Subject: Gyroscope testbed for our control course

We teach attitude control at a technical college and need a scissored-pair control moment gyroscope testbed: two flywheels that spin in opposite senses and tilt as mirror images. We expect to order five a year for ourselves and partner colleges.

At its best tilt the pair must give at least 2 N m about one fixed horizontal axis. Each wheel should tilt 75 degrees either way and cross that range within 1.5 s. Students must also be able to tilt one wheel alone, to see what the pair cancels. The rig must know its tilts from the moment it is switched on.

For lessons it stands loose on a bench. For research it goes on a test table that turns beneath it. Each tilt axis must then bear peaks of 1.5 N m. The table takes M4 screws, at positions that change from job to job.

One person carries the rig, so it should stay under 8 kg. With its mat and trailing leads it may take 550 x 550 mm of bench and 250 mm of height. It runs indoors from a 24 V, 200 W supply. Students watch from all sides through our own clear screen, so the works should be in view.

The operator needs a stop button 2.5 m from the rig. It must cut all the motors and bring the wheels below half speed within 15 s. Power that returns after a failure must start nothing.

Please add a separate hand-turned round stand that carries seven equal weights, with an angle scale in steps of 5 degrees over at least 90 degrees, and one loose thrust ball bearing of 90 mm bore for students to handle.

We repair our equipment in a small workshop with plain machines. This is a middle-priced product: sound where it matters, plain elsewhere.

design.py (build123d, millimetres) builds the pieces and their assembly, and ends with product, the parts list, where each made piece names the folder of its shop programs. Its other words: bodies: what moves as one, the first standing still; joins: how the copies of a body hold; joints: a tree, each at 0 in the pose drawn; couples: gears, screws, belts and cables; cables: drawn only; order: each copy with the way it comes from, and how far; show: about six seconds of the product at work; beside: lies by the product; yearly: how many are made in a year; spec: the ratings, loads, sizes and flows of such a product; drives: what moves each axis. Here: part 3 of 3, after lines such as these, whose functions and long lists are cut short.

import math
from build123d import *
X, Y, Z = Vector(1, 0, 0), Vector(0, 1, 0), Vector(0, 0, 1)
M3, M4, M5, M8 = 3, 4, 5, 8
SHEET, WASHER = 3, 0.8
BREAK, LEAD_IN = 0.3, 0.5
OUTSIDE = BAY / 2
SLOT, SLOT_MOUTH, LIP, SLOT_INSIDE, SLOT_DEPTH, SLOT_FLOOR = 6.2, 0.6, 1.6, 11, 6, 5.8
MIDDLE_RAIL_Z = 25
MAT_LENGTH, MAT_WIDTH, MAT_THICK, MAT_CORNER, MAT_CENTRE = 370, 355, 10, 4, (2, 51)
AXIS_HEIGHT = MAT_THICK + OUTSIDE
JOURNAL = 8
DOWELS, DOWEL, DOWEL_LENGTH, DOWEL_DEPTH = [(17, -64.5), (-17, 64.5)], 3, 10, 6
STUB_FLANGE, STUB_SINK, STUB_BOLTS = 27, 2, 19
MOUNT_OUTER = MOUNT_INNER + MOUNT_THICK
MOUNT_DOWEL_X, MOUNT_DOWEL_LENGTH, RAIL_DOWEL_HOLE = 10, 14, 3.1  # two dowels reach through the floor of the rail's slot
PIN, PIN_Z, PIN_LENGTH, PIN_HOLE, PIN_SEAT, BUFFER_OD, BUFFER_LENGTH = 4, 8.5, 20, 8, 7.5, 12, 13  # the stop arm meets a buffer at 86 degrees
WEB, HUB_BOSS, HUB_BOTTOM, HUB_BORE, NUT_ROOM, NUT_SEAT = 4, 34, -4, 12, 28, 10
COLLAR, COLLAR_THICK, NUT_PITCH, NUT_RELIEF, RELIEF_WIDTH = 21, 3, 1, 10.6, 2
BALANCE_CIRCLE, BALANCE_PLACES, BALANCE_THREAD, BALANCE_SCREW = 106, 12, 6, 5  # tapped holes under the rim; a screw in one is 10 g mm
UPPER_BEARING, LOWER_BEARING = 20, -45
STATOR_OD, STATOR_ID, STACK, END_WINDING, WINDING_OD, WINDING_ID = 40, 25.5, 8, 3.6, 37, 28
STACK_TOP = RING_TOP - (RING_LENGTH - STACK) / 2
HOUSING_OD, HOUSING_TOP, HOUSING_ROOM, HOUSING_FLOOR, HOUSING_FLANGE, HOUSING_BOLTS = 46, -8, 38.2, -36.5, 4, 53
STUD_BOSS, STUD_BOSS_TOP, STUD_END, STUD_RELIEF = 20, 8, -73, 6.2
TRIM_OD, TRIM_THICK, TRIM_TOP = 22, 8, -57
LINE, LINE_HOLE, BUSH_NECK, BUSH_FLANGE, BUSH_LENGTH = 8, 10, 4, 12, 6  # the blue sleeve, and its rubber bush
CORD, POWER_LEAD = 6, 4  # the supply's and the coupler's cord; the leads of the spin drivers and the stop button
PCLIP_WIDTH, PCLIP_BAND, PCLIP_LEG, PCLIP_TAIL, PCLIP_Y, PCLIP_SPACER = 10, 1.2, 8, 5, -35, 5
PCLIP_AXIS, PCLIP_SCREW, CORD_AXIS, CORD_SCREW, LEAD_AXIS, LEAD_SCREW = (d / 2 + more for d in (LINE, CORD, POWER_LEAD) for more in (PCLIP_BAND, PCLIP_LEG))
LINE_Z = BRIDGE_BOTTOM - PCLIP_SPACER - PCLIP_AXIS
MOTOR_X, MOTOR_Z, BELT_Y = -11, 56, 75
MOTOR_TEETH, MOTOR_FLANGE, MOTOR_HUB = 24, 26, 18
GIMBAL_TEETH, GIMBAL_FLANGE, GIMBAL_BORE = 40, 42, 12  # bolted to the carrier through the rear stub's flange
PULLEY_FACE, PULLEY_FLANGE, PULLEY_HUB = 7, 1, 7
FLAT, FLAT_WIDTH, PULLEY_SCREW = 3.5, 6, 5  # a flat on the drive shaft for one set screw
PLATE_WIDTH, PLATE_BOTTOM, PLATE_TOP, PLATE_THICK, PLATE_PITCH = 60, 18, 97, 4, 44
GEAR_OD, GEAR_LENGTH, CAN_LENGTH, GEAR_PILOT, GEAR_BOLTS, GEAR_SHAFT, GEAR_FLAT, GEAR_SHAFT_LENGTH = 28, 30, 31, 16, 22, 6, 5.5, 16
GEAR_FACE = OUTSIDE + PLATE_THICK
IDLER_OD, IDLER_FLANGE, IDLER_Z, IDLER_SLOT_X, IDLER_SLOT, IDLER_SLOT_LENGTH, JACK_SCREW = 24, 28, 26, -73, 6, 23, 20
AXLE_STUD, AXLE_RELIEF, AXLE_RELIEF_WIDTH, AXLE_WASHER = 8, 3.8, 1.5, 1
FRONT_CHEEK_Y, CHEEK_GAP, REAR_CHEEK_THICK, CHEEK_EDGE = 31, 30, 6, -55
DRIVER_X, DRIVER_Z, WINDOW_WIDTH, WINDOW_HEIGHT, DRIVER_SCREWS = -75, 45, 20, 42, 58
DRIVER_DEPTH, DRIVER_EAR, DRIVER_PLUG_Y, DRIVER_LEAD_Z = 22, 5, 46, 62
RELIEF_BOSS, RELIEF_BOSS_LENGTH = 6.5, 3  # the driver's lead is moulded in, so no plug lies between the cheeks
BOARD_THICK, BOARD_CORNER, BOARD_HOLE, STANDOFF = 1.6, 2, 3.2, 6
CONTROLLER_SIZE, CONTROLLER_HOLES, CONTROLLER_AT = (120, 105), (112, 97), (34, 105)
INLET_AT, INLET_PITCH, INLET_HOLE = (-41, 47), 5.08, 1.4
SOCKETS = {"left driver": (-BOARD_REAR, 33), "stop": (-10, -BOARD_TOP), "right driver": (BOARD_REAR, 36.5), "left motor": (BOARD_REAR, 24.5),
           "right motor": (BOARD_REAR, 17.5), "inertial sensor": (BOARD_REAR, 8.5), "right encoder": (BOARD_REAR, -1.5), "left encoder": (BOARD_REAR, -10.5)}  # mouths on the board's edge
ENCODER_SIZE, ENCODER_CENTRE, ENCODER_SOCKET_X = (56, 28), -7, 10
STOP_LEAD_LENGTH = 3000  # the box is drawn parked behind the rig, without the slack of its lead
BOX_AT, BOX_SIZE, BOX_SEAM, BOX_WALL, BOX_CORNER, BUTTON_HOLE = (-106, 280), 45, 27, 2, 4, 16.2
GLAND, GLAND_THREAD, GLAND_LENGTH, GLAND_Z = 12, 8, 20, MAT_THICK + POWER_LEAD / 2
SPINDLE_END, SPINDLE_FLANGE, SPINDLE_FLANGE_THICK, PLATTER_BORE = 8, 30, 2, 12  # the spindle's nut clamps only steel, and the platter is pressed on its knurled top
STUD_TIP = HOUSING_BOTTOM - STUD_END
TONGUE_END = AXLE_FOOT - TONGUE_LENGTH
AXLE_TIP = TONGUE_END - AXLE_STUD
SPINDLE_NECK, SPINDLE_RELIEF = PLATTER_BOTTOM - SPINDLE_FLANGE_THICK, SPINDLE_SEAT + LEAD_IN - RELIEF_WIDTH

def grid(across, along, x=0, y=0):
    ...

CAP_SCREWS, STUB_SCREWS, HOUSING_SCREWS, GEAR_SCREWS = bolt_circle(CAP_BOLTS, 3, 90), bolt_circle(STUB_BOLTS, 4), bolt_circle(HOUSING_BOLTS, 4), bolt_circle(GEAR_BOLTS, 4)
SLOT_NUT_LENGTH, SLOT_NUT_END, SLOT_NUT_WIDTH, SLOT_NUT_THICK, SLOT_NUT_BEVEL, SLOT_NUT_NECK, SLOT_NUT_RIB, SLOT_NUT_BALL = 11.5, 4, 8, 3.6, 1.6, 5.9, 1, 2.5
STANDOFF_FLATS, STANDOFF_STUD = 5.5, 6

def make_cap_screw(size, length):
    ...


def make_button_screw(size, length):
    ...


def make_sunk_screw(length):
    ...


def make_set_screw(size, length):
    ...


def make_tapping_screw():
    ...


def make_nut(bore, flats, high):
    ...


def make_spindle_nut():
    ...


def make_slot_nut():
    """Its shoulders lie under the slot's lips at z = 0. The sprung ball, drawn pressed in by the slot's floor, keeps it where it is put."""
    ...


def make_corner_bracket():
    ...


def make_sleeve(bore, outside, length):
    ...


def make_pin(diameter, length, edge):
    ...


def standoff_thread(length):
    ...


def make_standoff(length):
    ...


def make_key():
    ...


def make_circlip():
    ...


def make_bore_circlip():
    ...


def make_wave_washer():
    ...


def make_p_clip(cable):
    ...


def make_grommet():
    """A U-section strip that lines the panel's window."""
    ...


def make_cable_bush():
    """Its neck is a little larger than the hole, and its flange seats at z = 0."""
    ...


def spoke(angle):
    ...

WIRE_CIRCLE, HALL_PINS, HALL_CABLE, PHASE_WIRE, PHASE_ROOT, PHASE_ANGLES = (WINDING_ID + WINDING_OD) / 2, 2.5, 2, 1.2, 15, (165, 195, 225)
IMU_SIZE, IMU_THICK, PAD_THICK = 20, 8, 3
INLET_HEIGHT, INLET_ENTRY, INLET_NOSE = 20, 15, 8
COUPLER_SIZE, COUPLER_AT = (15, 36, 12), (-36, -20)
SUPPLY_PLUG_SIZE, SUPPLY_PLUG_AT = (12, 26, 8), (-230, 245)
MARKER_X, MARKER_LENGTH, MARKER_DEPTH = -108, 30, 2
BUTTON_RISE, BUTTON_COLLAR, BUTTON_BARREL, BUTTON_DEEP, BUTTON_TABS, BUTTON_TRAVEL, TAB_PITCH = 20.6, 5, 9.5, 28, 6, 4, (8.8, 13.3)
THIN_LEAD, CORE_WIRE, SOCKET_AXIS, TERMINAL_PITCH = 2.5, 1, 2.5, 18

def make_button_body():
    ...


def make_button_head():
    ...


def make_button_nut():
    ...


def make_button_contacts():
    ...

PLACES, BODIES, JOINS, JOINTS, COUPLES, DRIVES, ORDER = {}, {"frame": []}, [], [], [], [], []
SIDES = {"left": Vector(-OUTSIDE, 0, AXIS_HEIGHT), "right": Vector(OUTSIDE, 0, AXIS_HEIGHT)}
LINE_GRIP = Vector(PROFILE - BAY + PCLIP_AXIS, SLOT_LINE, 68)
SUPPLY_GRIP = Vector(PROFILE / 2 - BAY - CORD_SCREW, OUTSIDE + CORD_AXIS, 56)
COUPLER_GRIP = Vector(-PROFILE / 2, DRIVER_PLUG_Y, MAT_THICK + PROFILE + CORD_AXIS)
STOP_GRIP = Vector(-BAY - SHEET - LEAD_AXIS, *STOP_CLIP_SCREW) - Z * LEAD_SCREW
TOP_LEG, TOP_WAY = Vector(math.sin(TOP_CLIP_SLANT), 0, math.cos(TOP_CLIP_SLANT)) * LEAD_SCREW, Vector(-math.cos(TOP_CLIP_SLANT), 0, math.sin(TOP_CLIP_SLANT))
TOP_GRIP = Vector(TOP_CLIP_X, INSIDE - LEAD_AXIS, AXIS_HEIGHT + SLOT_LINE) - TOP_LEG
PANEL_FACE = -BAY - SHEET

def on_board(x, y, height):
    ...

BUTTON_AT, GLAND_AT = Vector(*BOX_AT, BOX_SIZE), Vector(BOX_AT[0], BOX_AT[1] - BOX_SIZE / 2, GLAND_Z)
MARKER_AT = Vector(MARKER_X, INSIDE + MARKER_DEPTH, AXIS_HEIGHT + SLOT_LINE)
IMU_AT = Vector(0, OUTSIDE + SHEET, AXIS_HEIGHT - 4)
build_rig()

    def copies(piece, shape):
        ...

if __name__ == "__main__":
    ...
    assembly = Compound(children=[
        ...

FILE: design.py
        *copies("Stop button body", make_button_body()),  # Stop button body
        *copies("Stop button head", make_button_head()),  # Stop button head
        *copies("Stop button nut", make_button_nut()),  # Stop button nut
        *copies("Stop button contacts", make_button_contacts()),  # Stop button contacts
        *copies("Cable marker", make_sleeve(POWER_LEAD, SLOT - LEAD_IN, MARKER_LENGTH)),  # Cable marker
        *copies("Grommet", make_grommet()),  # Grommet
        *copies("Cable bush", make_cable_bush()),  # Cable bush
        *copies("P-clip 4", make_p_clip(POWER_LEAD)),  # P-clip 4
        *copies("P-clip 6", make_p_clip(CORD)),  # P-clip 6
        *copies("P-clip 8", make_p_clip(LINE)),  # P-clip 8
        *copies("Corner bracket", make_corner_bracket()),  # Corner bracket
        *copies("Slot nut", make_slot_nut()),  # Slot nut
        *copies("Stop pin", make_pin(PIN, PIN_LENGTH, BREAK)),  # Stop pin
        *copies("Stop buffer", make_sleeve(PIN - 0.2, BUFFER_OD, BUFFER_LENGTH)),  # Stop buffer
        *copies("Wave washer", make_wave_washer()),  # Wave washer
        *copies("Circlip", make_circlip()),  # Circlip
        *copies("Bore circlip", make_bore_circlip()),  # Bore circlip
        *copies("Washer M4", make_sleeve(4.3, 9, WASHER)),  # Washer M4
        *copies("Washer M5", make_sleeve(5.3, 10, AXLE_WASHER)),  # Washer M5
        *copies("Clip spacer", make_sleeve(4.3, 8, PCLIP_SPACER)),  # Clip spacer
        *copies("Standoff M3x6", make_standoff(STANDOFF)),  # Standoff M3x6
        *copies("Standoff M3x30", make_standoff(CHEEK_GAP)),  # Standoff M3x30
        *copies("Key", make_key()),  # Key
        *copies("Dowel", make_pin(DOWEL, DOWEL_LENGTH, BREAK)),  # Dowel
        *copies("Mount dowel", make_pin(DOWEL, MOUNT_DOWEL_LENGTH, BREAK)),  # Mount dowel
        *copies("Axle nut", make_nut(M5, 8, 4.7)),  # Axle nut
        *copies("Jack nut", make_nut(M3, 5.5, 2.4)),  # Jack nut
        *copies("Hub nut", make_nut(HUB_BORE, 18, 6)),  # Hub nut
        *copies("Trim nut", make_nut(M8, 13, 4)),  # Trim nut
        *copies("Spindle nut", make_spindle_nut()),  # Spindle nut
        *copies("Set screw M3x3", make_set_screw(M3, M3)),  # Set screw M3x3
        *copies("Set screw M3x5", make_set_screw(M3, BALANCE_SCREW)),  # Set screw M3x5
        *copies("Set screw M4x5", make_set_screw(M4, PULLEY_SCREW)),  # Set screw M4x5
        *copies("Tapping screw", make_tapping_screw()),  # Tapping screw
        *copies("Cap screw M3x10", make_cap_screw(M3, 10)),  # Cap screw M3x10
        *copies("Cap screw M3x16", make_cap_screw(M3, 16)),  # Cap screw M3x16
        *copies("Cap screw M3x18", make_cap_screw(M3, 18)),  # Cap screw M3x18
        *copies("Cap screw M3x20", make_cap_screw(M3, JACK_SCREW)),  # Cap screw M3x20
        *copies("Cap screw M4x16", make_cap_screw(M4, 16)),  # Cap screw M4x16
        *copies("Cap screw M4x22", make_cap_screw(M4, 22)),  # Cap screw M4x22
        *copies("Cap screw M4x25", make_cap_screw(M4, 25)),  # Cap screw M4x25
        *copies("Sunk screw M3x10", make_sunk_screw(10)),  # Sunk screw M3x10
        *copies("Button screw M3x5", make_button_screw(M3, 5)),  # Button screw M3x5
        *copies("Button screw M3x8", make_button_screw(M3, 8)),  # Button screw M3x8
        *copies("Button screw M3x25", make_button_screw(M3, 25)),  # Button screw M3x25
        *copies("Button screw M4x8", make_button_screw(M4, 8)),  # Button screw M4x8
        *copies("Button screw M4x10", make_button_screw(M4, 10)),  # Button screw M4x10
        *copies("Button screw M4x12", make_button_screw(M4, 12)),  # Button screw M4x12
        *copies("Button screw M5x12", make_button_screw(M5, 12)),  # Button screw M5x12
    ])


# ---------------------------------------------------------------- cables

def lead(corners, size=THIN_LEAD, finish="black rubber"):
    """Straight runs joined by bends of a little over three diameters."""
    corners = [Vector(corner) for corner in corners]
    ways = [(b - a).normalized() for a, b in zip(corners, corners[1:])]
    through = [["frame", corners[0], ways[0]]]
    for corner, before, after in zip(corners[1:], ways, ways[1:]):
        back = 3.4 * size * math.tan(math.radians(before.get_angle(after)) / 2) + 0.3
        through += [["frame", corner - before * back, before], ["frame", corner + after * back, after]]
    return {"d": size, "finish": finish, "through": through + [["frame", corners[-1], ways[-1]]]}


def blue_line(side, points, last_way):
    """From the housing's bush through the clip under the carrier, then free."""
    # The loop is drawn as it lies with the gimbal level; it slides over the table to give the 40 mm that a full tilt takes
    start = [SIDES[side] + Vector(0, y, LINE_Z) for y in (BUSH_NECK - HOUSING_OD / 2, PCLIP_Y - PCLIP_WIDTH / 2)]
    points = [start[-1], *map(Vector, points)]
    ways = [((b - a) / (b - a).length ** 2 + (c - b) / (c - b).length ** 2).normalized() for a, b, c in zip(points, points[1:], points[2:])] + [last_way]
    return {"d": LINE, "finish": "#2444a8 plastic", "through": [[f"{side} gimbal", at, -Y] for at in start] + [["frame", at, way] for at, way in zip(points[1:], ways)]}


def stator_wires(side):
    """The Hall cable drops straight into the blue sleeve; the phase leads run round the housing's channel to it."""
    winding, mouth = STACK_TOP - STACK - END_WINDING, SIDES[side] + Vector(0, -HOUSING_OD / 2, LINE_Z)

    def in_channel(angle, z, out=0):
        return SIDES[side] + spoke(math.radians(270 - angle)) * (WIRE_CIRCLE / 2 + out) + Z * z

    wires = [(HALL_CABLE, [(in_channel(0, winding - HALL_PINS), -Z), (mouth + Z * 1.8, -Y)])]
    for angle, turn, drop in zip(PHASE_ANGLES, (-1, 1, 1), (1, 2, 0)):
        angles = range(angle, 180 + 180 * turn, 30 * turn)
        points = [in_channel(angle, winding - PHASE_ROOT + PHASE_WIRE), *[in_channel(a, LINE_Z - drop, 1.5 * (a in PHASE_ANGLES)) for a in angles[1:]]]
        run = [(at, spoke(math.radians(270 - a - 90 * turn))) for at, a in zip(points, angles)]
        wires.append((PHASE_WIRE, [*run, (mouth + Vector(turn * PHASE_WIRE / 2, 2.5, -drop), -Y)]))
    return [{"d": d, "finish": "black rubber", "through": [[f"{side} gimbal", at, way] for at, way in points]} for d, points in wires]


def socket(name, out=0):
    x, y = SOCKETS[name]
    return on_board(x, y, SOCKET_AXIS) + (Y * -math.copysign(out, x) if abs(x) == CONTROLLER_SIZE[0] / 2 else Z * math.copysign(out, y))


def driver_plug(side):
    return SIDES[side] + Vector(DRIVER_X, DRIVER_PLUG_Y, DRIVER_Z - WINDOW_HEIGHT / 2)


def driver_lead(side):
    return SIDES[side] + Vector(DRIVER_X + (LEAD_IN - WINDOW_WIDTH) / 2 - RELIEF_BOSS_LENGTH, DRIVER_PLUG_Y, DRIVER_LEAD_Z)


def left_driver_lead():
    """Out through the panel's window, forward over the board, and back in a slack loop to the socket on its front edge."""
    start, turn = driver_lead("left"), socket("left driver", SERVICE_LOOP)
    beside = PANEL_FACE - POWER_LEAD
    return lead([start, (beside, start.Y, start.Z), (beside, turn.Y, start.Z), turn, socket("left driver")], POWER_LEAD)


def in_loom(name, x):
    """Five thin leads lie side by side in the clips along the rear."""
    way = spoke(math.radians({"right motor": 36, "left motor": 108, "inertial sensor": 180, "left encoder": 252, "right encoder": 324}[name])) * LOOM_RADIUS
    return Vector(x, OUTSIDE + PCLIP_AXIS + way.X, AXIS_HEIGHT + MIDDLE_RAIL_Z - PCLIP_SCREW + way.Y)


def loom_lead(name, start):
    """On along the loom, round the rear left post and into its socket."""
    turn = socket(name, LOOM_OFFSET)
    return lead([*start, in_loom(name, LOOM_END), turn + X * (LOOM_OFFSET + 2), turn, socket(name)])


def motor_leads(side):
    """The two-core lead ends at the nearer terminal, and its second core goes on to the other."""
    terminal = SIDES[side] + Vector(MOTOR_X - TERMINAL_PITCH / 2, GEAR_FACE + GEAR_LENGTH + CAN_LENGTH + 4, MOTOR_Z)
    turn, other = terminal - X * (PLATE_WIDTH / 2 - TERMINAL_PITCH / 2), terminal + X * TERMINAL_PITCH
    return [loom_lead(f"{side} motor", [terminal, turn, in_loom(f"{side} motor", turn.X)]), lead([terminal - X * 2, terminal - X * 2 - Z * 7, other - Z * 7, other], CORE_WIRE)]


def encoder_lead(side):
    mouth = SIDES[side] + Vector(ENCODER_SOCKET_X, MOUNT_OUTER + STANDOFF - SOCKET_AXIS, ENCODER_CENTRE - ENCODER_SIZE[1] / 2)
    rise = in_loom(f"{side} encoder", SIDES[side].X - ENCODER_SIZE[0] / 2 - 8)
    return loom_lead(f"{side} encoder", [mouth, mouth - Z * 14, Vector(rise.X, rise.Y, mouth.Z - 14), rise])


def stop_leads():
    """Along the outside of the panel through its clip, round the rear left post, then over the mat to the box, where a core goes to each of the four tabs."""
    mouth, inside = socket("stop"), GLAND_AT + Y * GLAND_THREAD
    run = [mouth, socket("stop", SERVICE_LOOP), STOP_GRIP - Y * 12, STOP_GRIP + Y * 8, (-210, 133, 38), (-160, 140, GLAND_Z), (GLAND_AT.X, 170, GLAND_Z), inside]
    cores = []
    for x, y in grid(*TAB_PITCH):
        tab, start = BUTTON_AT + Vector(x, y, -BUTTON_DEEP - BUTTON_TABS), inside + Vector(math.copysign(CORE_WIRE, x), -1, math.copysign(CORE_WIRE, -y))
        way = [(tab + Z * 2, Y)] if y < 0 else [(tab + Vector(0, -5, -5), Y), (tab, Z)]
        cores.append({"d": CORE_WIRE, "finish": "black rubber", "through": [["frame", at, to] for at, to in [(start, Y), *way]]})
    return [lead(run, POWER_LEAD), *cores]


LOOM_RADIUS, LOOM_END, LOOM_OFFSET, SERVICE_LOOP = 2.3, -178, 12, 26
COUPLER_ENDS = [Vector(COUPLER_AT[0], COUPLER_AT[1] + s * COUPLER_SIZE[1] / 2, MAT_THICK + COUPLER_SIZE[2] / 2) for s in (-1, 1)]
INLET_MOUTH = on_board(INLET_AT[0], INLET_AT[1] - INLET_NOSE, INLET_ENTRY)
PLUG_TAIL = Vector(SUPPLY_PLUG_AT[0], SUPPLY_PLUG_AT[1] - SUPPLY_PLUG_SIZE[1] / 2, SUPPLY_PLUG_SIZE[2] / 2)
IMU_TAIL = IMU_AT + Vector(-IMU_SIZE / 2, PAD_THICK + IMU_THICK / 2)

CABLES = [
    blue_line("left", [(-101, -68, 68), (-102, -94, 49), (-106, -118, 32), (-114, -142, 17), (-140, -164, 5), (-170, -166, 4.5), (-197, -148, 4.5), (-214, -110, 4.5), (-214, -66, 4.5), (-208, -20, 4.5),
                       (-212, 35, 4.5), (-224, 85, 4.5), (-241, 125, 4.5), (-251, 160, 4.5), (-238, 190, 5), (-207, 194, 11), (-182, 171, 29), (-175, 136, 58),
                       *[LINE_GRIP + Y * y for y in (6, 4, -4, -6)], (-175, 57, 78), driver_plug("left") - Z * 31, driver_plug("left") - Z * 28, driver_plug("left")], Z),
    blue_line("right", [(96, -62, 70), (88, -86, 49), (83, -116, 33), (71, -142, 14), (42, -165, 5), (8, -165, 5), (-19, -150, 11), (-37, -124, 27), (-42, -88, 37), COUPLER_ENDS[0]], Y),
    lead([COUPLER_ENDS[1], COUPLER_ENDS[1] + Y * 24, COUPLER_GRIP - X * 30, (driver_plug("right").X, COUPLER_GRIP.Y, COUPLER_GRIP.Z), driver_plug("right")], CORD),
    lead([INLET_MOUTH, INLET_MOUTH - Z * 22, (-224, 110, 94), SUPPLY_GRIP + Z * 16, SUPPLY_GRIP - Z * 24, (-212, 150, 12), (-222, 194, 17), PLUG_TAIL - Y * 10, PLUG_TAIL], CORD),
    left_driver_lead(),
    lead([driver_lead("right"), driver_lead("right") - X * 18, TOP_GRIP - TOP_WAY * 26, TOP_GRIP + TOP_WAY * TOP_LEG.Z / TOP_WAY.Z, MARKER_AT + X * 40, MARKER_AT - X * 16,
          (-146, 75, MARKER_AT.Z), (-156, 77, 180), (-158, 106, 156), socket("right driver", 16) + X * 26, socket("right driver", 16), socket("right driver")], POWER_LEAD),
    *stop_leads(), *stator_wires("left"), *stator_wires("right"),
    *motor_leads("left"), *motor_leads("right"),
    *[encoder_lead(side) for side in SIDES],
    loom_lead("inertial sensor", [IMU_TAIL, IMU_TAIL - X * 14, in_loom("inertial sensor", -42)]),
]


# ---------------------------------------------------------------- product

def made(material, finish, threads=None):
    return {"material": material, "finish": finish, **({"threads": threads} if threads else {})}


def bought(name, material, finish, grams, threads=None, **more):
    return {"bought": name, **made(material, finish, threads), "grams": grams, **more}


def thread(size, pitch, start, end, male=False):
    return {"male": male, "d": size, "pitch": pitch, "from": start, "to": end}


def standoff(length, grams):
    threads = [thread(M3, 0.5, (0, 0, -0.75), (0, 0, -STANDOFF_STUD), True), thread(M3, 0.5, (0, 0, length), (0, 0, length - standoff_thread(length)))]
    return bought(f"male-female hexagon standoff M3 x {length} + 6, 5.5 across flats, brass", "brass", "nickel", grams, threads)


PLATE, BAR, STAINLESS = "aluminium 5052-H32", "aluminium 6061-T6", "stainless steel 303"
MADE = {
    "Rail": made("aluminium 6063-T6", "anodised aluminium"), "Middle rail": made("aluminium 6063-T6", "anodised aluminium"),
    "Corner cube": made(BAR, "black anodised"), "Joining plate": made(PLATE, "black anodised"),
    "Mat": made("rubber", "#26231f rubber"),  # bonded crumb
    "Bearing mount": made(BAR, "aluminium"), "Yoke": made(BAR, "aluminium"), "Bridge": made(BAR, "aluminium"),
    "Front stub": made(STAINLESS, "stainless steel"), "Rear stub": made(STAINLESS, "stainless steel"), "Stop arm": made(PLATE, "aluminium"),
    "Motor housing": made(BAR, "aluminium"), "Top cap": made(BAR, "aluminium"),
    "Bottom cap": made(BAR, "aluminium", [thread(M8, 1.25, (0, 0, STUD_BOSS_TOP + RELIEF_WIDTH), (0, 0, STUD_TIP), True)]),
    "Trim weight": made("brass C360", "brass", [thread(M8, 1.25, (0, 0, 0), (0, 0, TRIM_THICK))]),
    "Rim": made("steel C45", "oiled steel"), "Hub": made(BAR, "aluminium"),
    "Spin shaft": made("alloy steel 42CrMo4", "oiled steel", [thread(HUB_BORE, NUT_PITCH, (0, 0, NUT_SEAT), (0, 0, UPPER_BEARING), True)]),
    "Motor plate": made(PLATE, "aluminium"), "Drive housing": made(BAR, "black anodised"), "Drive shaft": made(STAINLESS, "stainless steel"),
    "Idler": made(BAR, "aluminium"), "Idler axle": made(STAINLESS, "stainless steel", [thread(M5, 0.8, (0, 0, TONGUE_END - AXLE_RELIEF_WIDTH), (0, 0, AXLE_TIP), True)]),
    "Front cheek": made(PLATE, "aluminium"), "Rear cheek": made(PLATE, "aluminium"),
    "Cheek spacer": made(BAR, "aluminium"), "Panel": made(PLATE, "black anodised"), "Controller board": made("FR4", "green"), "Encoder board": made("FR4", "green"),
    "Fixture base": made("ABS", "#2a2522 plastic"), "Fixture body": made("ABS", "#e6e0c8 plastic"), "Fixture platter": made("ABS", "#e4d2ae plastic"),
    "Fixture scale": made("acrylic", "black plastic"), "Weight holder": made("PLA", "#b81c30 plastic"),
    "Fixture spindle": made(STAINLESS, "stainless steel", [thread(M8, 1.25, (0, 0, SPINDLE_RELIEF), (0, 0, SPINDLE_END), True)]),
}
SPIN_MOTOR = "frameless torque motor 40 x 8, bore 17, 0.1 N m, Hall sensors"
SPIN_DRIVER = ("reversible brushless motor driver 24 V (36 V most) 3 A, regenerative braking, Hall inputs, direction input, speed loop to 5000 rpm, current limit, potted, "
               "with a keyed motor socket and a moulded-in five-core lead that ends in a keyed plug")
GEAR_MOTOR = "planetary gear motor 28 x 61, 100:1, steel gears, 24 V, 60 rpm, 0.6 N m, allowed peaks of 1.1 N m"
STOP_BUTTON = f"emergency stop button in a hand box 45 x 45, 29 mm head, twist release, 2 NC, with {STOP_LEAD_LENGTH / 1000:g} m of four-core lead"
ALIGNING_BEARING = "self-aligning ball bearing 108, 8 x 22 x 7"
THRUST_BEARING = "thrust ball bearing 51118, 90 x 120 x 22"
SMALL_PULLEY = f"timing pulley 3GT, {MOTOR_TEETH} teeth, 6 mm belt, bore {JOURNAL}"
LARGE_PULLEY = f"timing pulley 3GT, {GIMBAL_TEETH} teeth, 6 mm belt, bore {GIMBAL_BORE}, without hub, four bolt holes on a circle of {STUB_BOLTS}"
SCREW_STANDARDS = {"Cap screw": "ISO4762", "Button screw": "ISO7380", "Sunk screw": "ISO10642", "Set screw": "ISO4026"}
BOUGHT = {
    "Test weight": bought("blackened hexagon nut M20 as a test weight, 30 across flats", "steel", "blackened steel", 58),
    **{piece: bought(THRUST_BEARING, "bearing steel 100Cr6", "dark grey steel", grams) for piece, grams in (("Housing washer", 252), ("Shaft washer", 258), ("Thrust balls", 170))},
    **{f"{kind} {ring} ring": {"bought": f"BEARING {kind}"} for kind in ("608", "688") for ring in ("inner", "outer")},
    "108 inner ring": bought(ALIGNING_BEARING, "bearing steel 100Cr6", "bright steel", 3.9), "108 outer ring": bought(ALIGNING_BEARING, "bearing steel 100Cr6", "bright steel", 10.1),
    "Stator stack": bought(SPIN_MOTOR, "laminated silicon steel", "steel", 29.5), "Stator windings": bought(SPIN_MOTOR, "copper, potted", "copper", 30),
    "Hall board": bought(SPIN_MOTOR, "copper wire in ptfe, glass-epoxy board", "green", 1.5), "Magnet ring": bought(SPIN_MOTOR, "steel ring with neodymium magnets", "nickel", 22.4),
    "Gearbox": bought(GEAR_MOTOR, "steel and zinc", "steel", 78, [thread(M3, 0.5, (x, y, 0), (x, y, -5)) for x, y in GEAR_SCREWS]),
    "Gear motor": bought(GEAR_MOTOR, "zinc steel", "grey zinc steel", 68), "Gear motor shaft": bought(GEAR_MOTOR, "steel C45", "steel", 5.3),
    "Motor pulley": bought(SMALL_PULLEY, "aluminium 6061", "aluminium", 12.5, [thread(M4, 0.7, way * JOURNAL / 2 + Z * PULLEY_HUB / 2, way * MOTOR_HUB / 2 + Z * PULLEY_HUB / 2) for way in (X, Y)]),
    "Gimbal pulley": bought(LARGE_PULLEY, "aluminium 6061", "aluminium", 23),
    "Belt": bought("timing belt 3GT, 3 mm pitch, 6 wide, endless, 300 long, 100 teeth, 120 N working pull", "rubber", "black rubber", 4.5, flexible=True),
    "Spin driver": bought(SPIN_DRIVER, "epoxy and aluminium", "black plastic", 35,
                          [thread(M3, 0.5, (0, s * DRIVER_SCREWS / 2, 0), (0, s * DRIVER_SCREWS / 2, -DRIVER_EAR)) for s in (-1, 1)]),
    "Angle magnet": {"bought": "MAGNET 6x2.5"},  # magnetised across
    "Inertial sensor": bought("inertial sensor module MPU-6050, 5 V, potted", "epoxy", "black plastic", 6), "Sensor pad": bought("self-adhesive foam pad 20 x 20 x 3", "foam", "black foam", 0.2),
    "Supply terminal": bought("pluggable terminal block, 2 poles, pcb 5.08 mm, 300 V, 12 A", "pa6", "#2f8a5c plastic", 5),
    "Supply plug": bought("keyed supply plug XT30 in a boot, for a 24 V 200 W power supply", "pa6", "black plastic", 4),
    "Line coupler": bought("keyed in-line plug and socket, 8 poles, 8 A", "pa6", "black plastic", 10),
    "Stop box base": bought(STOP_BUTTON, "abs", "black plastic", 12.5), "Stop box lid": bought(STOP_BUTTON, "abs", "yellow plastic", 9), "Stop box gland": bought(STOP_BUTTON, "pa6", "black plastic", 4.5),
    "Stop button body": bought(STOP_BUTTON, "pa6", "black plastic", 5, [thread(16, 1, (0, 0, -BUTTON_BARREL), (0, 0, -0.5), True)]), "Stop button head": bought(STOP_BUTTON, "pa6", "red plastic", 6),
    "Stop button nut": bought(STOP_BUTTON, "pa6", "grey plastic", 1.5, [thread(16, 1, (0, 0, -BOX_WALL), (0, 0, -BOX_WALL - 4))]), "Stop button contacts": bought(STOP_BUTTON, "pa6", "black plastic", 5),
    "Cable marker": bought("wrap-round cable marker sleeve 4 x 30", "PVC", "white plastic", 0.5),
    "Notice": bought("self-adhesive sign 36 x 44 x 0.5, black on yellow: Run only with the screen all round. Reach in only when both wheels stand still.", "PVC", "yellow plastic", 1.1),
    "Grommet": bought("rubber grommet strip, U section, for 3 mm sheet, cut to 89 long", "rubber", "black rubber", 1.1),
    "Cable bush": bought("flanged rubber cable bush 8 x 10 x 6", "rubber CR", "black rubber", 0.3),
    **{f"P-clip {d}": bought(f"nylon P-clip {d} mm, 10 wide, M4, black", "pa6", "black plastic", grams, flexible=True) for d, grams in ((POWER_LEAD, 0.55), (CORD, 0.65), (LINE, 0.75))},
    "Corner bracket": bought("die-cast corner bracket for profile 20, 20 x 20 x 17", "aluminium A380", "aluminium", 7),
    "Slot nut": bought("T-slot nut for profile 20, slot 6, M4, drop-in with sprung ball, steel", "mild steel", "zinc steel", 2.4, [thread(M4, 0.7, (0, 0, SLOT_NUT_RIB), (0, 0, -SLOT_NUT_THICK))]),
    "Stop pin": bought("hardened dowel pin 4 m6 x 20, steel, ISO 8734", "hardened steel, 60 HRC", "ground steel", 2),
    "Stop buffer": bought("rubber sleeve 3.8 x 12 x 13, 80 Shore A", "rubber NBR", "black rubber", 1.6),
    "Wave washer": bought("wave spring washer for bearing 608, 21.6 x 17.8 x 0.3, 2.2 high, 30 N at 1.2", "spring steel", "bright steel", 0.28, flexible=True),
    "Circlip": bought("shaft circlip DIN 471 8 x 0.8, groove 7.6 x 0.9", "spring steel", "blackened spring steel", 0.24, flexible=True),
    "Bore circlip": bought("bore circlip DIN 472 22 x 1, groove 23 x 1.1", "spring steel", "blackened spring steel", 1, flexible=True),
    "Clip spacer": bought("aluminium round spacer M4 x 5, plain, outside 8", "aluminium", "plain aluminium", 0.5),
    "Standoff M3x6": standoff(STANDOFF, 1.4), "Standoff M3x30": standoff(CHEEK_GAP, 6.7),
    "Key": bought("parallel key DIN6885 A 4 x 4 x 10, steel C45", "steel C45", "bright steel", 1.15),
    "Dowel": {"bought": "ISO2338 3x10"}, "Mount dowel": {"bought": "ISO2338 3x14"}, "Hub nut": {"bought": "ISO4035 M12x1"}, "Trim nut": {"bought": "ISO4035 M8"}, "Spindle nut": {"bought": "ISO7040 M8"},
    "Axle nut": {"bought": "ISO4032 M5"}, "Jack nut": {"bought": "ISO4032 M3"},
    **{f"Washer M{size}": {"bought": f"ISO7089 M{size}", "finish": "stainless steel"} for size in (M4, M5)}, "Tapping screw": {"bought": "TAPPING 2.9x16"},
    **{piece: {"bought": piece.replace(kind, standard), "finish": "stainless steel"} for piece in PLACES for kind, standard in SCREW_STANDARDS.items() if piece.startswith(kind)},
}


def sweep_pair(angle, turns, seconds):
    """Both wheels spin on, in opposite senses, while the gimbals tilt as mirror images."""
    return {"move": {"left gimbal": angle, "right gimbal": -angle, "left rotor": 360 * turns, "right rotor": -360 * turns}, "seconds": seconds}


product = {
    "name": "Scissored-pair control moment gyroscope testbed",
    "yearly": 5,
    "pieces": {**{name: {"folder": name.lower().replace(" ", "_"), **piece} for name, piece in MADE.items()}, **BOUGHT},
    "bodies": BODIES,
    "joins": JOINS,  # every thread but the trim weights', the tensioners' and those in plastic is set in medium threadlocker, which isn't listed
    "joints": JOINTS,
    "couples": COUPLES,
    "drives": DRIVES,  # wheels and belts run unguarded in the open frame, so the rig is worked behind a screen
    # Rails: 24 V 8 A from a 200 W supply, by the supply plug, the green terminal and an 8 A fuse. Behind that, a 0.5 A fuse for the stop loop and the 5 V 0.5 A converter
    #   (logic and sensors); and a transistor that ramps the motors' 24 V up once the relays have closed. The spin rail, with a 3 A fuse for each driver, lies behind
    #   an ideal diode, so that the wheels can feed neither gimbals, logic nor inlet. The gimbal rail has a 2 A fuse. Each rail runs through a pole of both relays.
    # Slowing the wheels returns up to 105 W: a chopper on the spin rail puts it on the 3.4 ohm brake resistor at 27.6 V and lets go at 26.4 V, which takes up to 200 W.
    # Stop button, by the four-core lead along the panel: each contact drops a relay of its own, and either relay cuts all four motors within 20 ms and puts the spin
    #   drivers on the brake resistor, which takes nine tenths of the wheels' energy in 10 s. One contact switches plus and the other minus, so a short between
    #   the two loops blows the 0.5 A fuse. A latch drops both relays until the controller starts them anew. Either contact clears it; so do a supply under 20.7 V,
    #   a spin rail over 30 V, and more than about 20 W of lasting brake heat. The controller reads both contacts and all three switched rails, closes each relay
    #   alone before a start, and won't start after a contact, a relay pole or the transistor has stuck.
    # Spin motors, limited to 2.7 A each: three phases and Hall wires in the blue sleeves (the right one by a coupler) to the 3 A drivers between the cheeks,
    #   which take motor supply, set speed, speed pulse and direction by their five-core leads. The left socket ties direction high and the right one low, so that
    #   the wheels always turn in opposite senses. Gear motors, 0.35 A: a bridge each on the controller, which limits them to 0.64 A and so the gimbals to 1.7 N m,
    #   by the loom along the rear.
    # Gimbal encoders (5 V, pulse width; absolute, with zero midway between the stops) and the inertial sensor (5 V, I2C): by the same loom. There are no holding brakes or fans.
    "cables": CABLES,
    "order": ORDER,
    "beside": ["Housing washer-1", "Shaft washer-1", "Thrust balls-1"],
    # The controller works the torque about X out from wheel speeds, tilts and tilt rates. The loose rig would tip at 5.7 N m, so it holds that torque to 3 N m;
    #   for the 4.8 N m of both top speeds at once, the frame is clamped to a test table by its slots.
    "show": [sweep_pair(0, 2, 1), sweep_pair(80, 6, 1.4), sweep_pair(-80, 13, 2.4), sweep_pair(0, 17, 1.4)],
    "spec": {"grams": 10200, "volts": 24, "watts": 200,  # the mass is an estimate: 6.7 kg for the rig, 3.5 kg for mat, ring and fixture
             "loads": [{"joint": f"{side} gimbal", "newton_metres": 1.5} for side in SIDES]},
}
